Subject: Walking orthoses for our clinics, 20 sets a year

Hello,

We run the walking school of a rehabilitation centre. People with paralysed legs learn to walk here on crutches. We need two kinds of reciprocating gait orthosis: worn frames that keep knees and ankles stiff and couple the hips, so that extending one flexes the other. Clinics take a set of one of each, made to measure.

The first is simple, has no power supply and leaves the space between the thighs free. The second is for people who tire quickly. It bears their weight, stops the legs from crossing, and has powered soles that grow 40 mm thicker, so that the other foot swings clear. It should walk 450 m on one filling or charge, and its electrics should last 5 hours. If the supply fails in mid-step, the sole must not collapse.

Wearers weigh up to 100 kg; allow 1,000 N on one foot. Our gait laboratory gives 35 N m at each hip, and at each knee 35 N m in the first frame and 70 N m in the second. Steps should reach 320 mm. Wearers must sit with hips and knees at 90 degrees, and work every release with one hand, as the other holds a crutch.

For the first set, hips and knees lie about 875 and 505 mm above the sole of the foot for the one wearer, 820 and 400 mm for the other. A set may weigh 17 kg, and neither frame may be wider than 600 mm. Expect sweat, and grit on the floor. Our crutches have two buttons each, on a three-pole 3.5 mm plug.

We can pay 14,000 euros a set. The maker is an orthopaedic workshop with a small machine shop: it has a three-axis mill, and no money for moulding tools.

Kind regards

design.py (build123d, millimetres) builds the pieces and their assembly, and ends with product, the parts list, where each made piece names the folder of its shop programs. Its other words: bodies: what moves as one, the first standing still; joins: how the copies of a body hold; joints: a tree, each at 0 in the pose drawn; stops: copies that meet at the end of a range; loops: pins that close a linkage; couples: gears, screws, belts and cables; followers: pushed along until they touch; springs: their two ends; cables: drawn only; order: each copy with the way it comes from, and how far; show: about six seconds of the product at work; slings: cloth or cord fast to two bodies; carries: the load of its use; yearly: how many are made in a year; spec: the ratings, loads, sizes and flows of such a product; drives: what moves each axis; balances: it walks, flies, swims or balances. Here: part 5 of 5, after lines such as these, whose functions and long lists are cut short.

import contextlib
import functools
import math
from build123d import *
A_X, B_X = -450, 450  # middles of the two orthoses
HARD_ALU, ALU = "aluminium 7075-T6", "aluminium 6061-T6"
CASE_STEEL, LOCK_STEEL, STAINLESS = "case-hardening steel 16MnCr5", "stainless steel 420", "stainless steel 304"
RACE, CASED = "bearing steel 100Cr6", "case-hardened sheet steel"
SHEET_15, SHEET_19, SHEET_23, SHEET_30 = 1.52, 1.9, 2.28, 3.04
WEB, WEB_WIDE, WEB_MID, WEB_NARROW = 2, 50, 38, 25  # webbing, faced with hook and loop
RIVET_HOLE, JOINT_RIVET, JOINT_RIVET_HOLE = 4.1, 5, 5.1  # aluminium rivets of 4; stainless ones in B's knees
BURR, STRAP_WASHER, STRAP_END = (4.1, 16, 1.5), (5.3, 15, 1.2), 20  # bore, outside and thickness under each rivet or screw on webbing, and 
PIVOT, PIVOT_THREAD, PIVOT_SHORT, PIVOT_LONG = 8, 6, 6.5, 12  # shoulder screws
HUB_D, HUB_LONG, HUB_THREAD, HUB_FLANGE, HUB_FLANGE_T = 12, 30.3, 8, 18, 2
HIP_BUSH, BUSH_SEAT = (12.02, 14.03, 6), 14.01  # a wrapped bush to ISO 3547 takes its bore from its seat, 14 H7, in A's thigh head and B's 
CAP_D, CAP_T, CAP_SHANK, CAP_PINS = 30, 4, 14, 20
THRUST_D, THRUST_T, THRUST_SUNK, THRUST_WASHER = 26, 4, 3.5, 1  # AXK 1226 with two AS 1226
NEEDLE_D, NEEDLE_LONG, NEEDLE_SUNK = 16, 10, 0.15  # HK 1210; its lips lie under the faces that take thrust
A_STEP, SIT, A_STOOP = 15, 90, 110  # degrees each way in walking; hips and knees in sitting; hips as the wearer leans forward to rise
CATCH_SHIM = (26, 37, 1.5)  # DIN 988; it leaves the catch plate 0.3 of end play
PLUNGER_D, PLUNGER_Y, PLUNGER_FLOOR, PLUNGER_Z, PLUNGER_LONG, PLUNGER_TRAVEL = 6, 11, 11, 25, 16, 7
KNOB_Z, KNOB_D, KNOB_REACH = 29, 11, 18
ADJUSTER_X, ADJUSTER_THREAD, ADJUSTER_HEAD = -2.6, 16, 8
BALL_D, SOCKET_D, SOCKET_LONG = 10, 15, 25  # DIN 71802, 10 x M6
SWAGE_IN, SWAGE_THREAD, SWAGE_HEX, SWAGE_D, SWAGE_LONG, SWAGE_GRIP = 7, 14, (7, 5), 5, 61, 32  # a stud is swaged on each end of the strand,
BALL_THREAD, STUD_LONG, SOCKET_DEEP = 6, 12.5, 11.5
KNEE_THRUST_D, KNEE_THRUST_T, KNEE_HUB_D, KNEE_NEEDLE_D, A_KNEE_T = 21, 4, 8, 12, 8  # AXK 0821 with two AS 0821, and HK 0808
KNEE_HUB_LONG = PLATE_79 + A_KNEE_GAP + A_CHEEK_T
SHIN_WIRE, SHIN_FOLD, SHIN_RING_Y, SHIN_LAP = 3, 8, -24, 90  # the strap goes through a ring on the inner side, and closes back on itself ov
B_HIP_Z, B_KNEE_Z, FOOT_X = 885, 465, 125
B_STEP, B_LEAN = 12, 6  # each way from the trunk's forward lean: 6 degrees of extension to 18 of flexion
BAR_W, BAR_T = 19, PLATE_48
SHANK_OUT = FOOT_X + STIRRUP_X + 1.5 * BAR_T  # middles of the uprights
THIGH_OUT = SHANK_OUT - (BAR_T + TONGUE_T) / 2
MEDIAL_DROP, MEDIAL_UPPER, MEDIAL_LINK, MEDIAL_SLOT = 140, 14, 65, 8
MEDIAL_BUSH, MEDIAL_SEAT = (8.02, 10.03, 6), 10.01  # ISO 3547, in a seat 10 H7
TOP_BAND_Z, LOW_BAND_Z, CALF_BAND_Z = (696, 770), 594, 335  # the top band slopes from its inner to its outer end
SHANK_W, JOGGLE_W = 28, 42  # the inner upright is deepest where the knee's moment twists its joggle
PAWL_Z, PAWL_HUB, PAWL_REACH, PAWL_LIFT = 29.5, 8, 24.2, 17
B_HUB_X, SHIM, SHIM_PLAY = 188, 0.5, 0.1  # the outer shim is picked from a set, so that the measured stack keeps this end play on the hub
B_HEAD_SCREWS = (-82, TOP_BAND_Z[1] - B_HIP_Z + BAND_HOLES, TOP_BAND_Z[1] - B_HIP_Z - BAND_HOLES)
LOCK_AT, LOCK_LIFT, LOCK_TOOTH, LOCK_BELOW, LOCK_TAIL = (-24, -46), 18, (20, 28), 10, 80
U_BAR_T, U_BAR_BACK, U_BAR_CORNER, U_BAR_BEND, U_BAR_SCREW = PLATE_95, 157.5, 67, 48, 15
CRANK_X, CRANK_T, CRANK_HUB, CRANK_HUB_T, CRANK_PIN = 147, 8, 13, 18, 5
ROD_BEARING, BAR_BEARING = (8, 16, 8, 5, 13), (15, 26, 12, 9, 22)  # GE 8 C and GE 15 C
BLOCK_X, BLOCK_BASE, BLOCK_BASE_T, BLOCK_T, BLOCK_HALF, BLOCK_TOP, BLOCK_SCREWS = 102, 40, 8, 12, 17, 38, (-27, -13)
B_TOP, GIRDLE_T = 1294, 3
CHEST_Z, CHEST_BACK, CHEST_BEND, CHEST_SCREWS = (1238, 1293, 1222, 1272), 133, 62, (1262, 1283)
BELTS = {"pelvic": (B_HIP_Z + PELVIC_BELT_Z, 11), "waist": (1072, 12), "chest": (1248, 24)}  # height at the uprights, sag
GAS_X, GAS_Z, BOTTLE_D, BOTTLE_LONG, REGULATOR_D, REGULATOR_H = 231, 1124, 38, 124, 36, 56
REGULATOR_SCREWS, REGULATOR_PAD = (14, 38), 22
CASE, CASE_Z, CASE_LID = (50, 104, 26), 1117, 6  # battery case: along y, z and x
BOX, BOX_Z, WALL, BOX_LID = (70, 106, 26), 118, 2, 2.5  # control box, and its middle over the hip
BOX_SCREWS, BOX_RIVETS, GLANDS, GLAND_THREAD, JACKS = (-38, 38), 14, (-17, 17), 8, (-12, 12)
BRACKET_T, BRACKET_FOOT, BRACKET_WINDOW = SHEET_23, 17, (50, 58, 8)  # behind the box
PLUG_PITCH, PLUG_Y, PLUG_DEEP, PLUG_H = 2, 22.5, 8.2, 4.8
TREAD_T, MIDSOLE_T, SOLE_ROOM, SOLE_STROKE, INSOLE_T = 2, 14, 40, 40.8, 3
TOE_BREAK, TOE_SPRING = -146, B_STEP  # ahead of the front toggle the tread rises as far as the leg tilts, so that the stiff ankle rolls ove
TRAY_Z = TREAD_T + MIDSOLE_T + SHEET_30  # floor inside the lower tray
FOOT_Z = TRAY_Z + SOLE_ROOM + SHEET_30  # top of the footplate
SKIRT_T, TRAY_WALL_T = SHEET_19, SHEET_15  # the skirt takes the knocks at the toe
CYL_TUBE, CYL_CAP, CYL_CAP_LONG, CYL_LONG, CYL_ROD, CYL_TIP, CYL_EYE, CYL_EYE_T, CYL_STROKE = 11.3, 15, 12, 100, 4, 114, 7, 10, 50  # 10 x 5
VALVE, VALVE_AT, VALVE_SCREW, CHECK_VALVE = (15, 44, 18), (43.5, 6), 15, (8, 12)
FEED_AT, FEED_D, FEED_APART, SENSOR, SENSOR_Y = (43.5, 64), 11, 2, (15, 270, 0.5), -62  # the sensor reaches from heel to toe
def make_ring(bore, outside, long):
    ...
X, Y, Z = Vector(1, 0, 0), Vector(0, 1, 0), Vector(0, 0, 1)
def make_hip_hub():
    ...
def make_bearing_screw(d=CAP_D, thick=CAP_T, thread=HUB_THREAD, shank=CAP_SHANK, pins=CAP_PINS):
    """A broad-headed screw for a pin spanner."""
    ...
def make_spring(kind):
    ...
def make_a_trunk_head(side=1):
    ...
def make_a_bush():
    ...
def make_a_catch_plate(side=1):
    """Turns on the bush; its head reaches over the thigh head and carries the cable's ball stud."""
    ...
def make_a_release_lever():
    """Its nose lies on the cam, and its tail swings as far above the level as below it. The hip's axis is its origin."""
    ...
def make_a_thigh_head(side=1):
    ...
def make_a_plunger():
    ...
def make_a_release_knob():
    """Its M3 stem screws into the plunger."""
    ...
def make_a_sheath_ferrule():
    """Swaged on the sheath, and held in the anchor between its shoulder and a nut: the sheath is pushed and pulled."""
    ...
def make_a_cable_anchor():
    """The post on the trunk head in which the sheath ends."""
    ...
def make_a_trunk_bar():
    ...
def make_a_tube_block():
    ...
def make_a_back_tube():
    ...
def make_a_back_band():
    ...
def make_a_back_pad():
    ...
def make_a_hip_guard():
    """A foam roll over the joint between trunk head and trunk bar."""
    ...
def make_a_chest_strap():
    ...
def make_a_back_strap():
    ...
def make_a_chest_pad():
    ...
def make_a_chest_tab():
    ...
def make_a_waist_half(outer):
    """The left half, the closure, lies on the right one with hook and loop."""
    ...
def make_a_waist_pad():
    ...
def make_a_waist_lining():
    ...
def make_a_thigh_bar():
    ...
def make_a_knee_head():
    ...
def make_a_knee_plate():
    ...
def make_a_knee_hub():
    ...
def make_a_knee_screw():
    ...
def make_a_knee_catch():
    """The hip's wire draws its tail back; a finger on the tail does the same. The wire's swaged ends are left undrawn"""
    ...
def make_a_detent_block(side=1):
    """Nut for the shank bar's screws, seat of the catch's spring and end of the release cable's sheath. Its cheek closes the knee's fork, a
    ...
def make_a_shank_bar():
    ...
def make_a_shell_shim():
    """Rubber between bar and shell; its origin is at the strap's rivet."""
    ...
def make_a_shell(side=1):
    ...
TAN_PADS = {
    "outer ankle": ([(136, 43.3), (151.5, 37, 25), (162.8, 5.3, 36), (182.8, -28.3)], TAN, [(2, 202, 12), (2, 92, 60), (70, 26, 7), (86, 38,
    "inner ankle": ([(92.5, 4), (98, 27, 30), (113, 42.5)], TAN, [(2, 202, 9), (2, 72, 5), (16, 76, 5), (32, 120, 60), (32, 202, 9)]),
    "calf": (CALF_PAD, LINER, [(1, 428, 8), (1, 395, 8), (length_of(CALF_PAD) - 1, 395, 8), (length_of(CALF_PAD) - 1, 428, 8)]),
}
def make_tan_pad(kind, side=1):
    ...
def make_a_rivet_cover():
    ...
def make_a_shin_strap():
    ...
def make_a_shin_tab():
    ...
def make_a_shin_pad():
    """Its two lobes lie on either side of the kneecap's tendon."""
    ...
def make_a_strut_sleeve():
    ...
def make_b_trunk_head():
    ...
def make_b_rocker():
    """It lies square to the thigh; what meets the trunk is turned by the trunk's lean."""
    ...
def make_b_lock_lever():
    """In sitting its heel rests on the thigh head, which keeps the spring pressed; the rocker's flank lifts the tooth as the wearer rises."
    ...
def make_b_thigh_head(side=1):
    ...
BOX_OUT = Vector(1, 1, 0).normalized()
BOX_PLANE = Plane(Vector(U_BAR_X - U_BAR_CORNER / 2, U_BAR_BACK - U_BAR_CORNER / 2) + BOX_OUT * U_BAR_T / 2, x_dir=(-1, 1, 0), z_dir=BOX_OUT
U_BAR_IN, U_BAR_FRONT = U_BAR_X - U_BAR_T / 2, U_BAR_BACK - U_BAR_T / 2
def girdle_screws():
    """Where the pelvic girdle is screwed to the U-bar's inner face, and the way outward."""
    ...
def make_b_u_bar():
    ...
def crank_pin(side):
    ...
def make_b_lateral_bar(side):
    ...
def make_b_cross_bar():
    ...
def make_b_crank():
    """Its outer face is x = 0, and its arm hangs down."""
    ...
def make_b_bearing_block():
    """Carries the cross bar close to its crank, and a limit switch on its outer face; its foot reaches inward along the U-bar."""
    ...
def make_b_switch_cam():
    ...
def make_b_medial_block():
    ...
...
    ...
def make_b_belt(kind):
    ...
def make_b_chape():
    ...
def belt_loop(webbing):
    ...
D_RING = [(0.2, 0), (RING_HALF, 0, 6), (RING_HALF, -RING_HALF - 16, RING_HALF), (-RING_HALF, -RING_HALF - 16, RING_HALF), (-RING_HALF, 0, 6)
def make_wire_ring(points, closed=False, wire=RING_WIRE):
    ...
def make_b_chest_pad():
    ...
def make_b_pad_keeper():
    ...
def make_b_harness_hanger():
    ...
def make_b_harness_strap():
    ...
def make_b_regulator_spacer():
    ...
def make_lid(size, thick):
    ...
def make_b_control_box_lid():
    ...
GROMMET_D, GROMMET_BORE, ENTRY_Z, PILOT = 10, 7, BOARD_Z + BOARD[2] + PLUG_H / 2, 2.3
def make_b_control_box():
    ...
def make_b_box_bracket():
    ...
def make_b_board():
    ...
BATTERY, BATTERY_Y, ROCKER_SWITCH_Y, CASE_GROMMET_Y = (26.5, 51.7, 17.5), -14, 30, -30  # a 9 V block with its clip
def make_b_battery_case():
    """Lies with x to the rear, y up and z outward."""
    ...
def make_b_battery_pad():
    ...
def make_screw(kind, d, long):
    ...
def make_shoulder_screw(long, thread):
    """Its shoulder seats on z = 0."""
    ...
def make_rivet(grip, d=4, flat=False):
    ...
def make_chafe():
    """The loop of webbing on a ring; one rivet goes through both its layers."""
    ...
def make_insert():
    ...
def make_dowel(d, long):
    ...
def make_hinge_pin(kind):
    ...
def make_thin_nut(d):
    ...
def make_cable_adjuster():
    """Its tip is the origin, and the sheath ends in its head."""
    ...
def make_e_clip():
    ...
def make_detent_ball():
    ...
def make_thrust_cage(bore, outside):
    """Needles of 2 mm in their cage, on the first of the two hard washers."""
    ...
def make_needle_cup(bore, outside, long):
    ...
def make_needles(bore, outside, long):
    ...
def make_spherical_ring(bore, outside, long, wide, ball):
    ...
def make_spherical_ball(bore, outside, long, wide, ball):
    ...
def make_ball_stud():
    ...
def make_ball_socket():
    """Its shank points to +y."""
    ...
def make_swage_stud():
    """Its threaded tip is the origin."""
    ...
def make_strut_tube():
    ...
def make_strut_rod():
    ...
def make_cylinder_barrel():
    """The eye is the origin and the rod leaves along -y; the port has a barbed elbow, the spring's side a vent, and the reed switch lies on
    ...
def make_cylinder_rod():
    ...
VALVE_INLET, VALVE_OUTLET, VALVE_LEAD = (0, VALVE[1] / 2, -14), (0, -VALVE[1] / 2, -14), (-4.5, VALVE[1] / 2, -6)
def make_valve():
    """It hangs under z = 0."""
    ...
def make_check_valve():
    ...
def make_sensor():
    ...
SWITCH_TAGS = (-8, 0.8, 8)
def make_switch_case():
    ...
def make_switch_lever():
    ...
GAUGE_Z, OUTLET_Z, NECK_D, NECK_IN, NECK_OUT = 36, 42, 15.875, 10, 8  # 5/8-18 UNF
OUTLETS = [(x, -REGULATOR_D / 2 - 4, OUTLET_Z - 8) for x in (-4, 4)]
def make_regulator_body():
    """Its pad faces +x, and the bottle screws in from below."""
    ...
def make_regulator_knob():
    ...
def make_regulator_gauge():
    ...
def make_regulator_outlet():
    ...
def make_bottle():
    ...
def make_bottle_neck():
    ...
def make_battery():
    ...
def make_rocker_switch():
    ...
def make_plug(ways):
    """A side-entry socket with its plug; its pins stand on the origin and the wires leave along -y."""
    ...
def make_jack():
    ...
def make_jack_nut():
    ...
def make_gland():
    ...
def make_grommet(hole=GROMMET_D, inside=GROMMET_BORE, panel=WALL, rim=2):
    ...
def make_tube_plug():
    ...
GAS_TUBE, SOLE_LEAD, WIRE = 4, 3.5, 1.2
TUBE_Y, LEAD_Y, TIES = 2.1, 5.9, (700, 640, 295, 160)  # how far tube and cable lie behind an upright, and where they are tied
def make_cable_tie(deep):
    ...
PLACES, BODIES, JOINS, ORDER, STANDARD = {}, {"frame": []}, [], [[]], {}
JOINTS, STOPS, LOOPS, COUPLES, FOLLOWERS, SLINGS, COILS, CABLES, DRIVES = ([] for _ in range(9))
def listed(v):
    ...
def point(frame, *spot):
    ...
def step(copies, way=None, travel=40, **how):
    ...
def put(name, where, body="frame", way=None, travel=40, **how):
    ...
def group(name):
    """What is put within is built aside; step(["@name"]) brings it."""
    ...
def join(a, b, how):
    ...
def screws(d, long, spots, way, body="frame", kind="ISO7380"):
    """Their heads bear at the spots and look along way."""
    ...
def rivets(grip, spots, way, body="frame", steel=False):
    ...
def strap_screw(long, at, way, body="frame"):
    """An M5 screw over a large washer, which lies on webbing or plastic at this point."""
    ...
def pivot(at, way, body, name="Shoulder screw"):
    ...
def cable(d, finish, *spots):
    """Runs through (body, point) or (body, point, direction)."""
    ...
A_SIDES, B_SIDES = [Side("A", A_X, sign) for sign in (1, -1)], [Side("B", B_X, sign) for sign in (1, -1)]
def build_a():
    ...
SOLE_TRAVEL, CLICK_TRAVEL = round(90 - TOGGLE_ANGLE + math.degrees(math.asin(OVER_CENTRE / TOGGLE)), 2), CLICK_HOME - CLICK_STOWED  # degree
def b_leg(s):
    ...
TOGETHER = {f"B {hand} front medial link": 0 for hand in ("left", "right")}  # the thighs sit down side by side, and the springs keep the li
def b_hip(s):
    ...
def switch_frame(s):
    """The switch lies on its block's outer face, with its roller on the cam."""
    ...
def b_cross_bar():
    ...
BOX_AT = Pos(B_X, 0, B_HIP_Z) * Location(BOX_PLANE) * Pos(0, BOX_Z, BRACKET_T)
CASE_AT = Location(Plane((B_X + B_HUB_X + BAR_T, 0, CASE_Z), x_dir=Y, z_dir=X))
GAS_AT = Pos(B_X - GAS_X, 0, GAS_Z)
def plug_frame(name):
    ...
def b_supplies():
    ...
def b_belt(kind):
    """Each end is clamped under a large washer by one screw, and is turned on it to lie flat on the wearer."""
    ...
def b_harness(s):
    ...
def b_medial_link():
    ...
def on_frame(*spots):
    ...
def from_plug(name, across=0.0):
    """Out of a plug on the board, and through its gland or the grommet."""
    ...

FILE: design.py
def b_leg_lines(s, uprights):
    """The gas tube and the five-core cable of one sole; they are tied behind the outer uprights. They pass in front of the hip's axis, so that sitting slackens them."""
    thigh, shank, tray = s.named("thigh", "shank", "tray")
    ties = [(thigh, THIGH_OUT, TIES[0]), (thigh, THIGH_OUT, TIES[1]), (shank, SHANK_OUT, TIES[2]), (shank, SHANK_OUT - BAR_T, TIES[3])]
    for (body, x, z), upright in zip(ties, uprights):
        join(put("Cable tie" if body == thigh else "Shank cable tie", s.turned(x, 0, z, Y), body, in_place="tied"), upright, "tie")

    def down(behind, shin, ankle, feed):
        y, held = BAR_W / 2 + behind, [(body, s.at(x, (BAR_W if body == thigh else SHANK_W) / 2 + behind, z), -Z) for body, x, z in ties]
        return [("frame", s.at(232, y - 24, B_HIP_Z), -Z), (thigh, s.at(228, y - 8, 820)), (thigh, s.at(202, y + 9, 745)), *held[:2], (thigh, s.at(207, y + 8, 545)), (thigh, s.at(216, y - 16, B_KNEE_Z)), (shank, s.at(210, y + 10, 385)), held[2],
                (shank, s.at(*shin)), held[3], (shank, s.at(*ankle)), (shank, s.at(FOOT_X + FEED_AT[0] + feed, FEED_AT[1], FOOT_Z), -Z)]

    valve, outlet = s.at(FOOT_X + VALVE_AT[0], VALVE_AT[1], TRAY_Z + SOLE_ROOM), point(GAS_AT, *OUTLETS[s.sign > 0])
    over = [(-226, -25, 1025), (-224, -6, 984), (-214, 40, 970), (-168, 118, 962), (-110, 163, 950), (0, 163, 934), (118, 168, 932), (160, 152, 924), (196, 108, 916), (218, 60, 922), (230, 12, 918)]
    cable(GAS_TUBE, "black plastic", ("frame", outlet + Z * 6, -Z), ("frame", outlet - Z * 20, -Z), *on_frame(*(over if s.sign > 0 else [(-240, -24, 1040), (-238, -16, 940)])),
          *down(TUBE_Y, (250, 14, 228), (238, 34, 112), FEED_APART * s.sign), (shank, valve + Vector(VALVE_INLET) + Y * (CHECK_VALVE[1] + 5), -Y))
    over = [(192, 100, 910), (216, 60, 914), (230, 14, 912)] if s.sign > 0 else [(138, 160, 922), (112, 163, 938), (0, 163, 939), (-110, 163, 945), (-172, 120, 955), (-212, 66, 940), (-230, 14, 914)]
    lead = down(LEAD_Y, (226, 24, 222), (214, 44, 118), -FEED_APART * s.sign)
    cable(SOLE_LEAD, "dark grey plastic", *from_plug("J2" if s.sign > 0 else "J3"), *on_frame(*over), *lead, (shank, valve + Vector(VALVE_LEAD), -Y))
    cable(1.4, "dark grey plastic", lead[-1], (shank, s.at(FOOT_X + 50, 56, TRAY_Z + 18)), (shank, s.at(FOOT_X + 50, 15, TRAY_Z + 15)), (tray, s.at(FOOT_X + 43, 0, TRAY_Z + 8)),
          (tray, s.at(FOOT_X + 36, 15, TRAY_Z + 4)), (tray, s.at(FOOT_X + 35, 62, TRAY_Z + 4)), (tray, s.at(FOOT_X + 14, SENSOR_LEAD[1], TRAY_Z + 4)), (tray, s.at(FOOT_X, SENSOR_LEAD[1], TRAY_Z - SHEET_30), -Z))


def b_wires():
    def in_case(*spot):
        return "frame", point(CASE_AT, *spot)

    for s, plug in zip(B_SIDES, ("J4", "J5")):
        over = [(140, 158, 934)] if s.sign > 0 else [(128, 164, 928), (90, 165, 928), (52, 166, 904), (-50, 166, 866), (-78, 172, 834)]
        for across, tag in zip((-1, 1), SWITCH_TAGS):
            end = point(switch_frame(s), tag, -9.3, 0)
            cable(WIRE, "yellow plastic", *from_plug(plug, across), *on_frame(*((x, y, z + across) for x, y, z in over)), ("frame", end + Z * 6 * s.sign + X * 6), ("frame", end, -Z * s.sign))
    for plug, x in zip(("J6", "J7"), JACKS):
        for across in (-PLUG_PITCH, 0, PLUG_PITCH):
            cable(WIRE, "white plastic", ("frame", point(plug_frame(plug), across, -PLUG_DEEP, PLUG_H / 2), Z), ("frame", point(BOX_AT, x - across, BOX[1] / 2 - WALL - 10, ENTRY_Z), Z))
    clip, tags = BATTERY_Y + BATTERY[1] / 2, CASE[0] / 2 - 17
    cable(WIRE, "red plastic", (*in_case(-2, clip, 14), Z), in_case(-2, ROCKER_SWITCH_Y - 6, 17), (*in_case(tags, ROCKER_SWITCH_Y - 3.5, 17), Y))
    starts = {-1: [(*in_case(tags, ROCKER_SWITCH_Y + 3.5, 17), -Y), in_case(-4, ROCKER_SWITCH_Y + 3, 20), in_case(4, clip + 6, 22)], 1: [(*in_case(2, clip, 14), Z), in_case(10, clip + 6, 15)]}
    for across, colour in ((-1, "red"), (1, "black")):
        out = [(*in_case(x, CASE_GROMMET_Y, ENTRY_Z + across), Y) for x in (CASE[0] / 2 - WALL - 1, CASE[0] / 2 + 3)]
        cable(WIRE, f"{colour} plastic", *starts[across], in_case(18, clip - 4, 16 + across), in_case(17, CASE_GROMMET_Y + 6, 14 + across), *out,
              *on_frame((203 + across, 52, 1066), (196 + across, 82, 975), (178 + across, 118, 931)), *((body, at, Z) for body, at, _ in from_plug("J1", across)[::-1]))


def build_b():
    hips, bands = Pos(B_X, 0, B_HIP_Z), []
    put("B U-bar", hips, "frame", Y, 50)
    put("B box bracket", hips * Location(BOX_PLANE), "frame", BOX_OUT, 15)
    rivets(U_BAR_T + BRACKET_T, [point(BOX_AT, way * BOX_RIVETS, -BOX_Z, 0) for way in (1, -1)], BOX_OUT)
    with group("B cross bar"):
        b_cross_bar()
    step(["@B cross bar"], Y, 30)
    screws(5, 16, [s.at(BLOCK_X + x, U_BAR_FRONT, B_HIP_Z) for s in B_SIDES for x in BLOCK_SCREWS], -Y, kind="ISO10642")
    for s in B_SIDES:
        with group(f"{s.name} hip"):
            b_hip(s)
        step([f"@{s.name} hip"], s.out, 30)
        screws(5, 16, [s.at(U_BAR_IN, way * U_BAR_SCREW, B_HIP_Z) for way in (1, -1)], -s.out, kind="ISO10642")
        y, z = crank_pin(s.sign)
        pivot(s.at(CRANK_X, y, B_HIP_Z + z), s.out, "B cross bar", "Crank shoulder screw")
    for s in B_SIDES:
        with group(f"{s.name} leg"):
            bands.append(b_leg(s))
        step([f"@{s.name} leg"], -Z, 90)
        face = THIGH_OUT - BAR_T / 2
        screws(5, 16, [s.at(face - SHEET_19 * bool(k), 0, B_HIP_Z + z) for k, z in enumerate(B_HEAD_SCREWS)], -s.out, f"{s.name} thigh")
    b_medial_link()
    girdles = {"pelvic": put("B pelvic girdle", hips, "frame", -Y, 200), "chest": put("B chest girdle", Pos(B_X, 0, 0), "frame", Y, 50)}
    for at, out in girdle_screws():
        screws(5, 12, [hips.position + at - out * GIRDLE_T], -out)
    for s in B_SIDES:
        for z in CHEST_SCREWS:
            strap_screw(8, s.at(B_HUB_X - GIRDLE_T, 0, z), -s.out)
        b_harness(s)
    b_supplies()
    for kind in BELTS:
        b_belt(kind)
    for kind, where in (("pelvic", hips), ("chest", Pos(B_X, 0, 0))):
        join(put(f"B {kind} liner", where, "frame", in_place="wound"), girdles[kind], "glue")  # bent and pressed in by hand
    for s, made in zip(B_SIDES, bands):
        thigh, shank = s.named("thigh", "shank")
        for kind, name, x, z, body in (("top", f"B top liner {s.hand}", THIGH_MID, 0, thigh), ("low", "B low liner", THIGH_MID, LOW_BAND_Z, thigh), ("calf", "B calf liner", FOOT_X, CALF_BAND_Z, shank)):
            join(put(name, Pos(s.at(x, 0, z)), body, -Y, 60), made[kind], "glue")
        k = 1 if s.sign > 0 else 2
        b_leg_lines(s, [f"B outer thigh upright-{k}"] * 2 + [f"B outer shank upright-{k}", f"B stirrup-{3 * k - 2}"])
    b_wires()


def lean_b_trunk():
    """B's trunk is laid out upright; this leans it forward about the hips' axis, with the rear linkage, the boxes and their wires."""
    turn, leaning = Pos(Z=B_HIP_Z) * Rot(X=B_LEAN) * Pos(Z=-B_HIP_Z), set()
    bodies = ["frame", "B cross bar", *(body for s in B_SIDES for body in s.named("rocker", "lateral bar", "limit switch"))]
    for copy in (copy for body in bodies for copy in BODIES[body]):
        name, count = copy.rsplit("-", 1)
        if PLACES[name][int(count) - 1].position.X > 0:
            PLACES[name][int(count) - 1] = turn * PLACES[name][int(count) - 1]
            leaning.add(copy)

    def lean_steps(steps):
        """Gives whether the first piece of the steps leans."""
        for entry in steps:
            if "group" in entry:
                leaning.update([f"@{entry['group']}"] * lean_steps(entry["steps"]))
            elif "from" in entry and entry["put"][0] in leaning:
                entry["from"] = listed(Vector(entry["from"]).rotate(Axis.X, B_LEAN))
        return next(entry for entry in steps if "put" in entry)["put"][0] in leaning

    lean_steps(ORDER[0])
    for entry in [joint for joint in JOINTS if joint["moves"] in bodies] + [pin for pin in LOOPS if pin["between"][0] in bodies]:
        entry["at"] = listed(point(turn, *entry["at"]))
    for spot in (spot for run in CABLES for spot in run["through"] if spot[0] == "frame" and spot[1][0] > 0):
        spot[1:] = listed(point(turn, *spot[1])), listed(Vector(spot[2]).rotate(Axis.X, B_LEAN))


build_a()
build_b()
lean_b_trunk()


# ================================================================ What the pieces are made of

BRIGHT, STEEL, BLACK, BLUE, TAN_FOAM = "#d9dcde aluminium", "stainless steel", "#161616 fabric", "#14509b fabric", "#b98f4e plastic"
MADE = [  # material, finish, pieces
    (CASE_STEEL, "blackened steel", "Hip hub, A knee hub"),
    ("phosphor bronze", "bronze", "A hip bush"),
    (LOCK_STEEL, STEEL, "Hip bearing screw, A plunger, A release knob, A release lever, A catch plate left, A catch plate right, A knee head, A knee screw, A knee catch, "
                        "B rocker, B lock lever, B lateral bar left, B lateral bar right, B cross bar, B knee tongue, B knee pin, B sole pawl, B sole rack"),
    (STAINLESS, STEEL, "A sheath ferrule, B knee cheek, B knee pawl, B bail, B harness ring, "
                       "Plunger spring, Catch spring, Lock spring, Bail spring, Medial spring"),
    ("spring steel", "zinc steel", "Sole spring"),
    (HARD_ALU, BRIGHT, "A trunk head left, A trunk head right, A thigh bar, A knee plate, A cable anchor, A detent block left, A detent block right, B trunk head, B thigh head left, B thigh head right, "
                       "B trunk upright, B outer thigh upright, B inner thigh upright, B outer shank upright, B stirrup, B medial block, B medial link, B front medial link, B slotted medial link, B medial bracket, "
                       "B crank, B bearing block, B toggle link, B toggle clevis, B stop clevis, B tie bar, B rod eye, B guide link, B guide lug, B pawl lug, B box bracket"),
    (HARD_ALU, "#e6e8ea aluminium", "A thigh head left, A thigh head right"),
    (ALU, "black paint", "A tube block, A back tube"),
    (ALU, BRIGHT, "B regulator spacer, B switch cam, A trunk bar, A shank bar, B U-bar, B inner shank upright, B top band left, B top band right, B low band, "
                  "B calf band, B footplate, B skirt, B side plate, B tray floor, B tray wall"),
    ("PP", "#dcdedc plastic", "A shell left, A shell right"),
    ("ABS", "#2a2a28 plastic", "B pelvic girdle, B chest girdle"),
    ("ABS", "black plastic", "B heel cup"),
    ("rubber", "#d8d8d4 rubber", "A shell shim"),
    ("rubber", "#dedad0 rubber", "B tread"),
    ("foam", "#dedad0 plastic", "B midsole"),  # firm microcellular EVA
    ("foam", "black rubber", "B insole"),
    ("fabric", BLACK, "A chest strap, A back strap, A chest tab, A waist strap, A waist closure, A shin strap, A shin tab, A strut sleeve, A back band, "
                      "B belt, B chest belt, B pad keeper, B chape, B knee strap, B knee strap tail, B instep tab, B knee pad, B instep strap, B toe strap"),
    ("fabric", "#dcdad4 fabric", "B harness hanger, B harness strap"),
    ("fabric", "#a8aaa8 fabric", "B vent screen"),
    ("foam", BLACK, "A hip guard, A chest pad, A waist pad, A shin pad, B battery pad"),
    ("foam", "#1c3a8c fabric", "A back pad, A waist lining"),
    ("foam", BLUE, "B pelvic liner, B chest liner, B chest pad, B top liner left, B top liner right, B low liner, B calf liner, B knee lining"),
    ("foam", TAN_FOAM, "A rivet cover, " + ", ".join(f"A {kind} pad {hand}" for kind in TAN_PADS for hand in ("left", "right"))),
    ("PA12", "#a4a2a4 plastic", "B control box, B control box lid"),
    ("PA12", "white plastic", "B battery case"),
    ("PA12", "black plastic", "B battery lid"),
    ("FR4", "green", "B board"),
]


def thread(male, d, pitch, start, end):
    return {"male": male, "d": d, "pitch": pitch, "from": listed(start), "to": listed(end)}


THREADS = {  # where two made pieces screw together
    "Hip hub": [thread(False, HUB_THREAD, 1.25, Z * HUB_LONG, Z * 0)], "Hip bearing screw": [thread(True, HUB_THREAD, 1.25, Z * -0.3 * HUB_THREAD, Z * -CAP_SHANK)],
    "A knee hub": [thread(False, 5, 0.8, Z * KNEE_HUB_LONG, Z * -2)], "A knee screw": [thread(True, 5, 0.8, Z * -1.5, Z * -10)],
    "A plunger": [thread(False, 3, 0.5, (0, 3, KNOB_Z - PLUNGER_Z), (0, -3, KNOB_Z - PLUNGER_Z))], "A release knob": [thread(True, 3, 0.5, Z * 7, Z * 0)],
}


def unit(sold_as, **parts):
    """The parts of one bought unit: (material, finish, grams, threads)."""
    return {name.replace("_", " "): {"bought": sold_as, "material": material, "finish": finish, "grams": grams, **({"threads": threads} if threads else {})}
            for name, (material, finish, grams, *threads) in parts.items()}


BOUGHT = {
    **unit("needle thrust bearing AXK1226 with two washers AS1226", Hip_thrust_bearing_cage=(RACE, STEEL, 6), Hip_thrust_bearing_washer=(RACE, STEEL, 3)),
    **unit("needle thrust bearing AXK0821 with two washers AS0821", Knee_thrust_bearing_cage=(RACE, STEEL, 4), Knee_thrust_bearing_washer=(RACE, STEEL, 2)),
    **unit("needle bearing HK 1210 for the hip, 12 x 16 x 10", Hip_needle_bearing_cup=(CASED, STEEL, 2.5), Hip_needle_bearing_needles=(RACE, STEEL, 2.1)),
    **unit("needle bearing HK 0808 for the knee, 8 x 12 x 8", Knee_needle_bearing_cup=(CASED, STEEL, 1.5), Knee_needle_bearing_needles=(RACE, STEEL, 1.2)),
    **unit("hardened shim washer 12 x 26 x 0.5, steel", Hip_shim=("spring steel", STEEL, 1.6)),
    **unit("hardened shim washer 12 x 26 x 0.4, steel, from a set of 0.1 to 0.6 in steps of 0.05", Hip_setting_shim=("spring steel", STEEL, 1.3)),
    **unit("shim ring 26 x 37 x 1.5, steel, DIN 988", Catch_plate_shim=("spring steel", STEEL, 6.4)),
    **unit("rivet burr, a flat washer 4.1 x 16 x 1.5, aluminium", Rivet_burr=("aluminium 5052-H32", "black paint", 0.75)),
    **unit("large washer 5.3 x 15 x 1.2, ISO 7093", Strap_washer=(STAINLESS, "blackened steel", 1.45)),
    **unit("orthotic chafe for 38 mm straps: a webbing loop on a welded ring, wire 3 mm, black", Chafe_loop=("fabric", BLACK, 4), Chafe_ring=(STAINLESS, "black paint", 6)),
    **unit("welded rectangular ring for 50 mm webbing, wire 4 mm", B_belt_loop=(STAINLESS, STEEL, 13)),
    **unit("welded rectangular ring for 50 mm webbing, wire 4 mm, black", B_black_belt_loop=(STAINLESS, "black paint", 13)),
    **unit("swage stud terminal M6 for a 2.5 mm strand, 5 kN", Cable_swage_stud=("stainless steel 316", STEEL, 9.5, thread(True, BALL_THREAD, 1, Z * 0, Z * SWAGE_THREAD))),
    **unit("wrapped composite bush 12 x 14 x 6, ISO 3547", Hip_bush=("mild steel strip with sintered bronze and PTFE lining", STEEL, 1.8)),
    **unit("wrapped composite bush 8 x 10 x 6, ISO 3547", Medial_bush=("mild steel strip with sintered bronze and PTFE lining", STEEL, 1.2)),
    **unit("spherical plain bearing GE 8 C, PTFE-lined, 8 x 16 x 8", Rod_bearing_outer_ring=("mild steel with PTFE lining", STEEL, 3.5), Rod_bearing_inner_ring=(RACE, STEEL, 4)),
    **unit("spherical plain bearing GE 15 C, PTFE-lined, 15 x 26 x 12", Cross_bar_bearing_outer_ring=("mild steel with PTFE lining", STEEL, 12), Cross_bar_bearing_inner_ring=(RACE, STEEL, 15)),
    **unit("low-head shoulder screw 8 x 8, M6 with a locking patch", Crank_shoulder_screw=("alloy steel 12.9", STEEL, 7, thread(True, PIVOT_THREAD, 1, Z * 0, Z * -6))),
    **unit("low-head shoulder screw 8 x 6.5, M6 with a locking patch", Shoulder_screw=("alloy steel 12.9", STEEL, 6, thread(True, PIVOT_THREAD, 1, Z * 0, Z * -6))),
    **unit("low-head shoulder screw 8 x 12, M6 with a locking patch", Long_shoulder_screw=("alloy steel 12.9", STEEL, 9, thread(True, PIVOT_THREAD, 1, Z * 0, Z * -8))),

    **unit("headed hinge pin 5 x 61 with a groove for an E-clip, hardened", Toggle_pivot_pin=(LOCK_STEEL, STEEL, 10)),
    **unit("headed hinge pin 5 x 41.3 with a groove for an E-clip, hardened", Toggle_knee_pin=(LOCK_STEEL, STEEL, 7)),
    **unit("headed hinge pin 5 x 51.4 with a groove for an E-clip, hardened", Toggle_cylinder_pin=(LOCK_STEEL, STEEL, 8.5)),
    **unit("angle ball joint DIN 71802, 10 x M6, 1 kN", Ball_joint_stud=("steel C45", "zinc steel", 8, thread(True, BALL_THREAD, 1, Z * 0, Z * -STUD_LONG)),
           Ball_joint_socket=("steel C45", "zinc steel", 17, thread(False, BALL_THREAD, 1, Y * SOCKET_LONG, Y * (SOCKET_LONG - SOCKET_DEEP)))),
    **unit("Bowden cable adjuster M5 x 16, for a 4 mm sheath", Cable_adjuster=("brass C360", "nickel", 3, thread(True, 5, 0.8, Z * 0, Z * ADJUSTER_THREAD))),
    **unit("gas spring with eyes 8/18, stroke 80, length 245, 300 N", Gas_strut_tube=("mild steel S235", "#c8cacc paint", 98), Gas_strut_rod=("steel C45", "chrome", 68)),
    **unit("miniature air cylinder 10 x 50, single-acting, heavy return spring 9 to 18 N, with rear eye, barbed elbow, magnetic piston and a two-wire reed switch on a band",
           Air_cylinder_barrel=(ALU, "aluminium", 44), Air_cylinder_rod=(STAINLESS, STEEL, 11, thread(True, CYL_ROD, 0.7, Y * (10 - CYL_TIP), Y * -CYL_TIP))),
    **unit("miniature pneumatic solenoid valve 3/2, normally open, M5 inlet, barbed outlet, brass M3 inserts, 9 V 0.35 W",
           Solenoid_valve=("PBT-GF30", "black plastic", 28, *(thread(False, 3, 0.5, Y * way * VALVE_SCREW, Y * way * VALVE_SCREW - Z * 7) for way in (1, -1)),
                           thread(False, 5, 0.8, VALVE_INLET, Vector(VALVE_INLET) - Y * 5.5))),
    **unit("miniature check valve, 4 mm barb to M5", Check_valve=("brass C360", "nickel", 4, thread(True, 5, 0.8, Z * 0, Z * -4))),
    **unit("tape force sensor, resistive, 15 x 270, self-adhesive", Sole_force_sensor=("PET", "black plastic", 1)),
    **unit("subminiature roller-lever limit switch, 20 x 10, solder tags, 1 A", Limit_switch_case=("PBT-GF30", "black plastic", 1.6), Limit_switch_lever=(STAINLESS, STEEL, 0.3)),
    **unit("miniature CO2 regulator, 60 to 5.5 bar, with shut-off, relief valve and two M5 ports",
           Gas_regulator_body=(ALU, "#e4e6e8 paint", 135, thread(False, NECK_D, 25.4 / 18, Z * 0, Z * NECK_IN),
                               *(thread(False, 4, 0.7, (REGULATOR_PAD, 0, z), (REGULATOR_PAD - 11, 0, z)) for z in REGULATOR_SCREWS),
                               *(thread(False, 5, 0.8, Z * z - way * REGULATOR_D / 2, Z * z - way * (REGULATOR_D / 2 - 6)) for z, way in ((GAUGE_Z, X), (OUTLET_Z, Y)))),
           Gas_regulator_knob=("ABS", "black plastic", 14)),
    **unit("miniature pressure gauge, 26 mm, 0 to 10 bar, M5 at the back",
           Pressure_gauge=("ABS", "#303034 plastic", 16, thread(True, 5, 0.8, Z * GAUGE_Z - X * REGULATOR_D / 2, Z * GAUGE_Z - X * (REGULATOR_D / 2 - 5)))),
    **unit("push-in branch elbow, M5 to two 4 mm tubes",
           Gas_outlet=("PBT-GF30", "black plastic", 5, thread(True, 5, 0.8, Z * OUTLET_Z - Y * REGULATOR_D / 2, Z * OUTLET_Z - Y * (REGULATOR_D / 2 - 5)))),
    **unit("nylon tie, 2.5 wide, 80 N", Cable_tie=("PA6", "black plastic", 0.2)),
    **unit("nylon tie, 2.5 wide, 140 long, 80 N", Shank_cable_tie=("PA6", "black plastic", 0.3)),
    **unit("CO2 cartridge 74 g, 38 x 134, 5/8-18 UNF", Gas_bottle=("mild steel S235", "#d8dcd8 paint", 270),
           Gas_bottle_neck=("brass C360", "brass", 20, thread(True, NECK_D, 25.4 / 18, Z * 0, Z * NECK_IN))),
    **unit("lithium battery, a block of the size of 6LR61, with snap leads, 9 V 1.2 Ah", Battery=("steel case with cells", "grey paint", 38)),
    **unit("three-pole panel jack, 3.5 mm, M6 bush", Crutch_socket=("PA6-GF30", "black plastic", 1.2, thread(True, 6, 0.5, Z * 0, Z * 4.5))),
    **unit("round panel nut M6 x 0.5", Crutch_socket_nut=("brass C360", "nickel", 0.4, thread(False, 6, 0.5, Z * 0, Z * 1.8))),
    **unit("nylon cable gland M8 x 1.25 with its lock nut, for cables of 3 to 5 mm", Cable_gland=("PA6", "black plastic", 1.6, thread(True, GLAND_THREAD, 1.25, Z * 0, Z * -6)),
           Cable_gland_nut=("PA6", "black plastic", 0.25, thread(False, GLAND_THREAD, 1.25, Z * 0, Z * 3))),
    **unit("rubber grommet for a 10 mm hole, 10 x 7, 2 mm panel", Grommet=("rubber", "black rubber", 0.6)),
    **unit("rubber grommet for an 11 mm hole, 11 x 8.5, 3 mm panel", Sole_grommet=("rubber", "black rubber", 0.4)),
    **unit("blind rubber grommet for an 11 mm hole, 3 mm panel", Blind_grommet=("rubber", "black rubber", 0.6)),
    **unit("ribbed tube plug for 19 x 1.5", Tube_plug=("TPE", "black rubber", 1)),
    **{f"Board connector {ways}-way": {"bought": f"JST PH side-entry header with plug, {ways}-way, 2 A", "material": "PA6", "finish": "white plastic", "grams": 0.2 * ways} for ways in (2, 3, 5)},
    "Power switch": {"bought": "SWITCH rocker", "finish": "black plastic"},
}

PIECES = {name: {"folder": name.lower().replace(" ", "_").replace("-", "_"), "material": material, "finish": finish, **({"threads": THREADS[name]} if name in THREADS else {})}
          for material, finish, names in MADE for name in names.split(", ")}


WEARER, JOINT_MOMENT, B_KNEE_MOMENT = 1000, 35, 70  # N and N m; B's knee and ankle are loaded most as the wearer rolls over the toe


def thicken(side):
    return [({f"{side.name} sole": SOLE_TRAVEL}, 0.3), ({f"{side.name} pawl": CLICK_TRAVEL}, 0.1)]


def stride(side):
    """One step of both: B's sole thins, the leg swings ahead, and the sole thickens again."""
    return [({f"{side.name} pawl": 0}, 0.1), ({f"{side.name} sole": 0}, 0.3), ({"A left hip": -side.sign * A_STEP, "B left hip": -side.sign * (B_STEP - 0.5)}, 0.9), *thicken(side)]


def both(**moves):
    return {name.replace("_", f" {hand} ", 1).replace("_", " "): value for name, value in moves.items() for hand in ("left", "right")}


MOVES = [*thicken(B_SIDES[1]),  # the wearer leans left to unload this sole, and then stands on it
         *stride(B_SIDES[0])[2:], *stride(B_SIDES[1]), *stride(B_SIDES[0]), ({"A left hip": 0, "B left hip": 0}, 0.5),
         ({**TOGETHER, **both(A_release=-PLUNGER_TRAVEL, B_lock=-LOCK_LIFT, B_bail=PAWL_LIFT)}, 0.4),
         *((both(A_sit=-hip, A_knee=knee, B_sit=-bend, B_knee=bend), 0.6)  # A's knees stay locked until its hips have drawn the catches
           for hip, knee, bend in ((SIT / 2, 0, 20), (A_STOOP, 35, 50), (A_STOOP, SIT, SIT), (SIT, SIT, SIT))),
         (both(A_release=0), 0.3)]
SHOW, held = [], {"A left hip": 0, "B left hip": 0, **both(A_sit=0, A_knee=0, B_sit=0, B_knee=0, B_sole=0, B_pawl=0)}
for move, seconds in MOVES:
    held = {**held, **move}
    SHOW.append({"move": held, "seconds": seconds})


def placed(name, piece):
    return [where * piece for where in PLACES[name]]


if __name__ == "__main__":
    assembly = Compound(children=[
        *placed("A back tube", make_a_back_tube()),  # A back tube
        *placed("A back band", make_a_back_band()),  # A back band
        *placed("A tube block", make_a_tube_block()),  # A tube block
        *placed("A thigh head left", make_a_thigh_head(1)),  # A thigh head left
        *placed("Plunger spring", make_spring("plunger")),  # Plunger spring
        *placed("A plunger", make_a_plunger()),  # A plunger
        *placed("A release knob", make_a_release_knob()),  # A release knob
        *placed("A catch plate left", make_a_catch_plate(1)),  # A catch plate left
        *placed("A hip bush", make_a_bush()),  # A hip bush
        *placed("A trunk head left", make_a_trunk_head(1)),  # A trunk head left
        *placed("Hip hub", make_hip_hub()),  # Hip hub
        *placed("A cable anchor", make_a_cable_anchor()),  # A cable anchor
        *placed("Hip bearing screw", make_bearing_screw()),  # Hip bearing screw
        *placed("A sheath ferrule", make_a_sheath_ferrule()),  # A sheath ferrule
        *placed("A release lever", make_a_release_lever()),  # A release lever
        *placed("A knee plate", make_a_knee_plate()),  # A knee plate
        *placed("A knee hub", make_a_knee_hub()),  # A knee hub
        *placed("A knee head", make_a_knee_head()),  # A knee head
        *placed("A knee screw", make_a_knee_screw()),  # A knee screw
        *placed("A detent block left", make_a_detent_block(1)),  # A detent block left
        *placed("A detent block right", make_a_detent_block(-1)),  # A detent block right
        *placed("A shank bar", make_a_shank_bar()),  # A shank bar
        *placed("Catch spring", make_spring("catch")),  # Catch spring
        *placed("A knee catch", make_a_knee_catch()),  # A knee catch
        *placed("A thigh bar", make_a_thigh_bar()),  # A thigh bar
        *placed("A strut sleeve", make_a_strut_sleeve()),  # A strut sleeve
        *placed("A shell shim", make_a_shell_shim()),  # A shell shim
        *placed("A shell left", make_a_shell(1)),  # A shell left
        *placed("A shin strap", make_a_shin_strap()),  # A shin strap
        *placed("A shin pad", make_a_shin_pad()),  # A shin pad
        *placed("A shin tab", make_a_shin_tab()),  # A shin tab
        *placed("A rivet cover", make_a_rivet_cover()),  # A rivet cover
        *placed("A outer ankle pad left", make_tan_pad("outer ankle", 1)),  # A outer ankle pad left
        *placed("A inner ankle pad left", make_tan_pad("inner ankle", 1)),  # A inner ankle pad left
        *placed("A calf pad left", make_tan_pad("calf", 1)),  # A calf pad left
        *placed("A thigh head right", make_a_thigh_head(-1)),  # A thigh head right
        *placed("A catch plate right", make_a_catch_plate(-1)),  # A catch plate right
        *placed("A trunk head right", make_a_trunk_head(-1)),  # A trunk head right
        *placed("A shell right", make_a_shell(-1)),  # A shell right
        *placed("A outer ankle pad right", make_tan_pad("outer ankle", -1)),  # A outer ankle pad right
        *placed("A inner ankle pad right", make_tan_pad("inner ankle", -1)),  # A inner ankle pad right
        *placed("A calf pad right", make_tan_pad("calf", -1)),  # A calf pad right
        *placed("A back pad", make_a_back_pad()),  # A back pad
        *placed("A trunk bar", make_a_trunk_bar()),  # A trunk bar
        *placed("A hip guard", make_a_hip_guard()),  # A hip guard
        *placed("A waist strap", make_a_waist_half(outer=False)),  # A waist strap
        *placed("A waist pad", make_a_waist_pad()),  # A waist pad
        *placed("A waist lining", make_a_waist_lining()),  # A waist lining
        *placed("A waist closure", make_a_waist_half(outer=True)),  # A waist closure
        *placed("A chest strap", make_a_chest_strap()),  # A chest strap
        *placed("A back strap", make_a_back_strap()),  # A back strap
        *placed("A chest pad", make_a_chest_pad()),  # A chest pad
        *placed("A chest tab", make_a_chest_tab()),  # A chest tab
        *placed("B U-bar", make_b_u_bar()),  # B U-bar
        *placed("B box bracket", make_b_box_bracket()),  # B box bracket
        *placed("B cross bar", make_b_cross_bar()),  # B cross bar
        *placed("B bearing block", make_b_bearing_block()),  # B bearing block
        *placed("B switch cam", make_b_switch_cam()),  # B switch cam
        *placed("B crank", make_b_crank()),  # B crank
        *placed("B trunk head", make_b_trunk_head()),  # B trunk head
        *placed("B rocker", make_b_rocker()),  # B rocker
        *placed("B lateral bar left", make_b_lateral_bar(1)),  # B lateral bar left
        *placed("B thigh head left", make_b_thigh_head(1)),  # B thigh head left
        *placed("Lock spring", make_spring("lock")),  # Lock spring
        *placed("B lock lever", make_b_lock_lever()),  # B lock lever
        *placed("B trunk upright", make_b_trunk_upright()),  # B trunk upright
        *placed("B lateral bar right", make_b_lateral_bar(-1)),  # B lateral bar right
        *placed("B thigh head right", make_b_thigh_head(-1)),  # B thigh head right
        *placed("B top band left", make_b_top_band(1)),  # B top band left
        *placed("B outer thigh upright", make_b_thigh_upright(inner=False)),  # B outer thigh upright
        *placed("Bail spring", make_spring("bail")),  # Bail spring
        *placed("B knee cheek", make_b_knee_cheek()),  # B knee cheek
        *placed("B inner thigh upright", make_b_thigh_upright(inner=True)),  # B inner thigh upright
        *placed("B low band", make_b_band("low")),  # B low band
        *placed("B bail", make_b_bail()),  # B bail
        *placed("B knee pawl", make_b_knee_pawl()),  # B knee pawl
        *placed("B knee pin", make_b_knee_pin()),  # B knee pin
        *placed("B outer shank upright", make_b_outer_shank_upright()),  # B outer shank upright
        *placed("B inner shank upright", make_b_inner_shank_upright()),  # B inner shank upright
        *placed("B calf band", make_b_band("calf")),  # B calf band
        *placed("B knee tongue", make_b_knee_tongue()),  # B knee tongue
        *placed("B knee strap", make_b_knee_strap()),  # B knee strap
        *placed("B knee pad", make_b_knee_pad()),  # B knee pad
        *placed("B knee lining", make_b_knee_lining()),  # B knee lining
        *placed("B rod eye", make_b_rod_eye()),  # B rod eye
        *placed("B toggle clevis", make_b_toggle_clevis()),  # B toggle clevis
        *placed("B stop clevis", make_b_toggle_clevis(stop=True)),  # B stop clevis
        *placed("B toggle link", make_b_toggle_link()),  # B toggle link
        *placed("B tie bar", make_b_tie_bar()),  # B tie bar
        *placed("B pawl lug", make_b_pawl_lug()),  # B pawl lug
        *placed("B sole pawl", make_b_sole_pawl()),  # B sole pawl
        *placed("B sole rack", make_b_sole_rack()),  # B sole rack
        *placed("B guide link", make_b_guide_link()),  # B guide link
        *placed("B guide lug", make_b_guide_lug()),  # B guide lug
        *placed("Sole spring", make_spring("sole")),  # Sole spring
        *placed("B tray floor", make_b_tray_floor()),  # B tray floor
        *placed("B tray wall", make_hoop(TRAY_WALL, TRAY_WALL_T, TRAY_WALL_H)),  # B tray wall
        *placed("B midsole", make_b_midsole()),  # B midsole
        *placed("B tread", make_b_tread()),  # B tread
        *placed("B footplate", make_b_footplate()),  # B footplate
        *placed("B skirt", make_hoop(SKIRT, SKIRT_T, SKIRT_H)),  # B skirt
        *placed("B side plate", make_b_side_plate()),  # B side plate
        *placed("B heel cup", make_b_heel_cup()),  # B heel cup
        *placed("B stirrup", make_b_stirrup()),  # B stirrup
        *placed("B insole", make_b_insole()),  # B insole
        *placed("B vent screen", make_b_vent_screen()),  # B vent screen
        *placed("B instep strap", make_b_foot_strap("instep")),  # B instep strap
        *placed("B instep tab", make_b_instep_tab()),  # B instep tab
        *placed("B toe strap", make_b_foot_strap("toe")),  # B toe strap
        *placed("B medial bracket", make_b_medial_bracket()),  # B medial bracket
        *placed("B medial link", make_b_medial_link()),  # B medial link
        *placed("B front medial link", make_b_front_medial_link()),  # B front medial link
        *placed("Medial spring", make_spring("medial")),  # Medial spring
        *placed("B top band right", make_b_top_band(-1)),  # B top band right
        *placed("B knee strap tail", make_b_knee_strap_tail()),  # B knee strap tail
        *placed("B slotted medial link", make_b_medial_link(MEDIAL_SLOT)),  # B slotted medial link
        *placed("B medial block", make_b_medial_block()),  # B medial block
        *placed("B pelvic girdle", make_b_girdle("pelvic")),  # B pelvic girdle
        *placed("B chest girdle", make_b_girdle("chest")),  # B chest girdle
        *placed("B harness hanger", make_b_harness_hanger()),  # B harness hanger
        *placed("B harness ring", make_wire_ring(D_RING)),  # B harness ring
        *placed("B harness strap", make_b_harness_strap()),  # B harness strap
        *placed("B control box", make_b_control_box()),  # B control box
        *placed("B board", make_b_board()),  # B board
        *placed("B control box lid", make_b_control_box_lid()),  # B control box lid
        *placed("B battery case", make_b_battery_case()),  # B battery case
        *placed("B battery lid", make_lid(CASE, CASE_LID)),  # B battery lid
        *placed("B battery pad", make_b_battery_pad()),  # B battery pad
        *placed("B regulator spacer", make_b_regulator_spacer()),  # B regulator spacer
        *placed("B belt loop", make_wire_ring(belt_loop(WEB_WIDE), closed=True)),  # B belt loop
        *placed("B chape", make_b_chape()),  # B chape
        *placed("B belt", make_b_belt("waist")),  # B belt
        *placed("B black belt loop", make_wire_ring(belt_loop(WEB_WIDE), closed=True)),  # B black belt loop
        *placed("B chest belt", make_b_belt("chest")),  # B chest belt
        *placed("B chest pad", make_b_chest_pad()),  # B chest pad
        *placed("B pad keeper", make_b_pad_keeper()),  # B pad keeper
        *placed("B pelvic liner", make_b_girdle_liner("pelvic")),  # B pelvic liner
        *placed("B chest liner", make_b_girdle_liner("chest")),  # B chest liner
        *placed("B top liner left", make_b_top_liner(1)),  # B top liner left
        *placed("B low liner", make_b_liner("low")),  # B low liner
        *placed("B calf liner", make_b_liner("calf")),  # B calf liner
        *placed("B top liner right", make_b_top_liner(-1)),  # B top liner right
        *placed("Tube plug", make_tube_plug()),  # Tube plug
        *placed("Hip thrust bearing cage", make_thrust_cage(HUB_D, THRUST_D)),  # Hip thrust bearing cage
        *placed("Hip thrust bearing washer", make_ring(HUB_D, THRUST_D, THRUST_WASHER)),  # Hip thrust bearing washer
        *placed("Ball joint stud", make_ball_stud()),  # Ball joint stud
        *placed("Ball joint socket", make_ball_socket()),  # Ball joint socket
        *placed("Cable adjuster", make_cable_adjuster()),  # Cable adjuster
        *placed("Knee needle bearing cup", make_needle_cup(KNEE_HUB_D, KNEE_NEEDLE_D, A_KNEE_T)),  # Knee needle bearing cup
        *placed("Knee needle bearing needles", make_needles(KNEE_HUB_D, KNEE_NEEDLE_D, A_KNEE_T)),  # Knee needle bearing needles
        *placed("Knee thrust bearing cage", make_thrust_cage(KNEE_HUB_D, KNEE_THRUST_D)),  # Knee thrust bearing cage
        *placed("Knee thrust bearing washer", make_ring(KNEE_HUB_D, KNEE_THRUST_D, THRUST_WASHER)),  # Knee thrust bearing washer
        *placed("Long shoulder screw", make_shoulder_screw(PIVOT_LONG, 8)),  # Long shoulder screw
        *placed("Gas strut tube", make_strut_tube()),  # Gas strut tube
        *placed("Gas strut rod", make_strut_rod()),  # Gas strut rod
        *placed("Cross bar bearing outer ring", make_spherical_ring(*BAR_BEARING)),  # Cross bar bearing outer ring
        *placed("Cross bar bearing inner ring", make_spherical_ball(*BAR_BEARING)),  # Cross bar bearing inner ring
        *placed("Rod bearing outer ring", make_spherical_ring(*ROD_BEARING)),  # Rod bearing outer ring
        *placed("Rod bearing inner ring", make_spherical_ball(*ROD_BEARING)),  # Rod bearing inner ring
        *placed("Limit switch case", make_switch_case()),  # Limit switch case
        *placed("Limit switch lever", make_switch_lever()),  # Limit switch lever
        *placed("Hip shim", make_ring(HUB_D, THRUST_D, SHIM)),  # Hip shim
        *placed("Hip setting shim", make_ring(HUB_D, THRUST_D, SHIM - SHIM_PLAY)),  # Hip setting shim
        *placed("Hip bush", make_ring(*HIP_BUSH)),  # Hip bush
        *placed("Medial bush", make_ring(*MEDIAL_BUSH)),  # Medial bush
        *placed("Catch plate shim", make_ring(*CATCH_SHIM)),  # Catch plate shim
        *placed("Cable swage stud", make_swage_stud()),  # Cable swage stud
        *placed("Chafe loop", make_chafe()),  # Chafe loop
        *placed("Chafe ring", make_wire_ring(belt_loop(WEB_MID), closed=True, wire=SHIN_WIRE)),  # Chafe ring
        *placed("Rivet burr", make_ring(*BURR)),  # Rivet burr
        *placed("Strap washer", make_ring(*STRAP_WASHER)),  # Strap washer
        *placed("Crank shoulder screw", make_shoulder_screw(ROD_BEARING[2], 6)),  # Crank shoulder screw
        *placed("Check valve", make_check_valve()),  # Check valve
        *placed("Cable gland", make_gland()),  # Cable gland
        *placed("Cable gland nut", make_ring(GLAND_THREAD, 12, 3)),  # Cable gland nut
        *placed("Insert M3", make_insert()),  # Insert M3
        *placed("Shoulder screw", make_shoulder_screw(PIVOT_SHORT, 6)),  # Shoulder screw
        *placed("Hip needle bearing cup", make_needle_cup(HUB_D, NEEDLE_D, NEEDLE_LONG)),  # Hip needle bearing cup
        *placed("Hip needle bearing needles", make_needles(HUB_D, NEEDLE_D, NEEDLE_LONG)),  # Hip needle bearing needles
        *placed("Air cylinder barrel", make_cylinder_barrel()),  # Air cylinder barrel
        *placed("Air cylinder rod", make_cylinder_rod()),  # Air cylinder rod
        *placed("Toggle pivot pin", make_hinge_pin("pivot")),  # Toggle pivot pin
        *placed("Toggle knee pin", make_hinge_pin("knee")),  # Toggle knee pin
        *placed("Toggle cylinder pin", make_hinge_pin("cylinder")),  # Toggle cylinder pin
        *placed("Sole force sensor", make_sensor()),  # Sole force sensor
        *placed("Sole grommet", make_grommet(FEED_D, 8.5, SHEET_30, 1.2)),  # Sole grommet
        *placed("Blind grommet", make_grommet(FEED_D, 0, SHEET_30, 1.2)),  # Blind grommet
        *placed("Solenoid valve", make_valve()),  # Solenoid valve
        *placed("Grommet", make_grommet()),  # Grommet
        *placed("Crutch socket", make_jack()),  # Crutch socket
        *placed("Crutch socket nut", make_jack_nut()),  # Crutch socket nut
        *placed("Board connector 2-way", make_plug(2)),  # Board connector 2-way
        *placed("Board connector 5-way", make_plug(5)),  # Board connector 5-way
        *placed("Board connector 3-way", make_plug(3)),  # Board connector 3-way
        *placed("Power switch", make_rocker_switch()),  # Power switch
        *placed("Battery", make_battery()),  # Battery
        *placed("Gas regulator body", make_regulator_body()),  # Gas regulator body
        *placed("Gas regulator knob", make_regulator_knob()),  # Gas regulator knob
        *placed("Pressure gauge", make_regulator_gauge()),  # Pressure gauge
        *placed("Gas outlet", make_regulator_outlet()),  # Gas outlet
        *placed("Gas bottle", make_bottle()),  # Gas bottle
        *placed("Gas bottle neck", make_bottle_neck()),  # Gas bottle neck
        *placed("Cable tie", make_cable_tie(BAR_W)),  # Cable tie
        *placed("Shank cable tie", make_cable_tie(SHANK_W)),  # Shank cable tie
        *placed("Button screw M3x6", make_screw("ISO7380", 3, 6)),  # Button screw M3x6
        *placed("Button screw M4x30", make_screw("ISO7380", 4, 30)),  # Button screw M4x30
        *placed("Button screw M5x8", make_screw("ISO7380", 5, 8)),  # Button screw M5x8
        *placed("Button screw M5x10", make_screw("ISO7380", 5, 10)),  # Button screw M5x10
        *placed("Button screw M5x12", make_screw("ISO7380", 5, 12)),  # Button screw M5x12
        *placed("Button screw M5x14", make_screw("ISO7380", 5, 14)),  # Button screw M5x14
        *placed("Button screw M5x16", make_screw("ISO7380", 5, 16)),  # Button screw M5x16
        *placed("Button screw M5x35", make_screw("ISO7380", 5, 35)),  # Button screw M5x35
        *placed("Button screw M6x8", make_screw("ISO7380", 6, 8)),  # Button screw M6x8
        *placed("Cap screw M2x16", make_screw("ISO4762", 2, 16)),  # Cap screw M2x16
        *placed("Countersunk screw M3x8", make_screw("ISO10642", 3, 8)),  # Countersunk screw M3x8
        *placed("Countersunk screw M5x16", make_screw("ISO10642", 5, 16)),  # Countersunk screw M5x16
        *placed("Countersunk screw M5x25", make_screw("ISO10642", 5, 25)),  # Countersunk screw M5x25
        *placed("Detent ball", make_detent_ball()),  # Detent ball
        *placed("Dowel 5x10", make_dowel(5, 10)),  # Dowel 5x10
        *placed("Dowel 5x12", make_dowel(5, 12)),  # Dowel 5x12
        *placed("Dowel 5x14", make_dowel(5, 14)),  # Dowel 5x14
        *placed("Dowel 5x24", make_dowel(5, 24)),  # Dowel 5x24
        *placed("Dowel 6x20", make_dowel(6, 20)),  # Dowel 6x20
        *placed("Dowel 8x28", make_dowel(8, 28)),  # Dowel 8x28
        *placed("E-clip 4", make_e_clip()),  # E-clip 4
        *placed("Rivet 4x4", make_rivet(4)),  # Rivet 4x4
        *placed("Rivet 4x6.5", make_rivet(6.5)),  # Rivet 4x6.5
        *placed("Rivet 4x6.54", make_rivet(6.54)),  # Rivet 4x6.54
        *placed("Rivet 4x6.66", make_rivet(6.66)),  # Rivet 4x6.66
        *placed("Rivet 4x8.25", make_rivet(8.25)),  # Rivet 4x8.25
        *placed("Rivet 4x9.85", make_rivet(9.85)),  # Rivet 4x9.85
        *placed("Rivet 4x11.81", make_rivet(11.81)),  # Rivet 4x11.81
        *placed("Rivet 4x13.35", make_rivet(13.35)),  # Rivet 4x13.35
        *placed("Rivet 4x15.35", make_rivet(15.35)),  # Rivet 4x15.35
        *placed("Flat rivet 4x11", make_rivet(11, flat=True)),  # Flat rivet 4x11
        *placed("Flat rivet 4x12.25", make_rivet(12.25, flat=True)),  # Flat rivet 4x12.25
        *placed("Flat rivet 4x15.75", make_rivet(15.75, flat=True)),  # Flat rivet 4x15.75
        *placed("Set screw M4x6", make_screw("ISO4026", 4, 6)),  # Set screw M4x6
        *placed("Set screw M5x5", make_screw("ISO4026", 5, 5)),  # Set screw M5x5
        *placed("Steel rivet 5x9.32", make_rivet(9.32, JOINT_RIVET)),  # Steel rivet 5x9.32
        *placed("Steel rivet 5x9.36", make_rivet(9.36, JOINT_RIVET)),  # Steel rivet 5x9.36
        *placed("Steel rivet 5x10.95", make_rivet(10.95, JOINT_RIVET)),  # Steel rivet 5x10.95
        *placed("Tapping screw 2.9x9.5", make_screw("TAPPING", 2.9, 9.5)),  # Tapping screw 2.9x9.5
        *placed("Tapping screw 4.2x9.5", make_screw("TAPPING", 4.2, 9.5)),  # Tapping screw 4.2x9.5
        *placed("Tapping screw 4.2x13", make_screw("TAPPING", 4.2, 13)),  # Tapping screw 4.2x13
        *placed("Thin nut M5", make_thin_nut(5)),  # Thin nut M5
        *placed("Thin nut M6", make_thin_nut(6)),  # Thin nut M6
        *placed("Thin nut M10", make_thin_nut(10)),  # Thin nut M10
    ])

product = {
    "name": "Two reciprocating gait orthoses",
    "yearly": 20,
    "pieces": {**PIECES, **BOUGHT, **STANDARD},
    "bodies": BODIES,
    "joins": JOINS,  # pads and liners are self-adhesive, those that are washed on hook-and-loop tape; metric threads go in with medium thread-locker
    # The hips are unlocked one at a time, with one hand. A's knobs stay open in their side slots until they are swung back.
    # On B the first lock stays open once its rocker has turned its notch away, and the seat's edge lifts the bails.
    "joints": JOINTS,  # plungers, pawls and plain pins are greased
    "stops": STOPS,
    "loops": LOOPS,
    # In use the wearer's arms and trunk swing the hips
    "couples": [{"follows": "A right hip", "drive": "A left hip", "ratio": -1, "cable": True}, *COUPLES],
    "followers": FOLLOWERS,
    "slings": SLINGS,
    "springs": COILS,
    "drives": DRIVES,

    # A has no electrics. B: 9 V, 0.1 A at most, from the battery through the power switch to J1 and the board's 0.2 A fuse; 5 V, 10 mA, from its regulator.
    # J2 (left) and J3 (right): a five-core cable to each sole's valve (9 V, 40 mA, switched by Q1 and Q2), force sensor (5 V divider, analogue input) and cylinder switch (5 V, digital input).
    # J4, J5: two wires to each hip's limit switch. J6, J7: three wires to each jack for a crutch's two buttons.
    # A divider on the 9 V rail and the count of steps sound the buzzer before the battery or the bottle runs out.
    # The stop is the regulator's shut-off knob, which cuts the gas. The check valves then keep a thick sole filled and locked, as they do if a supply tube bursts.
    # Without current no sole thins, and a thin one thickens as soon as it is lifted. A cylinder moves only its tray, in the air: it never lifts the wearer.
    # Gas: bottle, regulator (5.5 bar), a 4 mm tube to each valve and on to its cylinder. With current the valve vents it; its spring stows the pawl and unlocks the unloaded toggles, and the sole's spring lifts the tray.
    "cables": CABLES,
    "order": ORDER[0],
    "show": SHOW,
    "balances": True,  # they walk, but it is the wearer who balances them, with crutches
    "carries": [{"on": ["A shell left-1", "A shell right-1"], "newtons": WEARER}, {"on": ["B footplate-1", "B footplate-2"], "newtons": WEARER}],
    "spec": {
        "grams": 13300,
        "loads": [*({"joint": f"{device} left {joint}", "newton_metres": moment}
                    for device, joint, moment in (("A", "hip", JOINT_MOMENT), ("A", "knee", JOINT_MOMENT), ("B", "hip", JOINT_MOMENT), ("B", "knee", B_KNEE_MOMENT))),
                  # The roll over the toe. Its moment goes up the stirrups, and through the knee pad and the bands into the wearer's leg.
                  {"on": "B footplate-1", "newtons": WEARER, "at": [B_X + FOOT_X, TOE_BREAK, FOOT_Z - SHEET_30], "way": listed(Vector(0, -TOE_BREAK, B_HIP_Z).normalized())}],
        "volts": 9, "watts": 0.8, "run_hours": 5,
    },
}
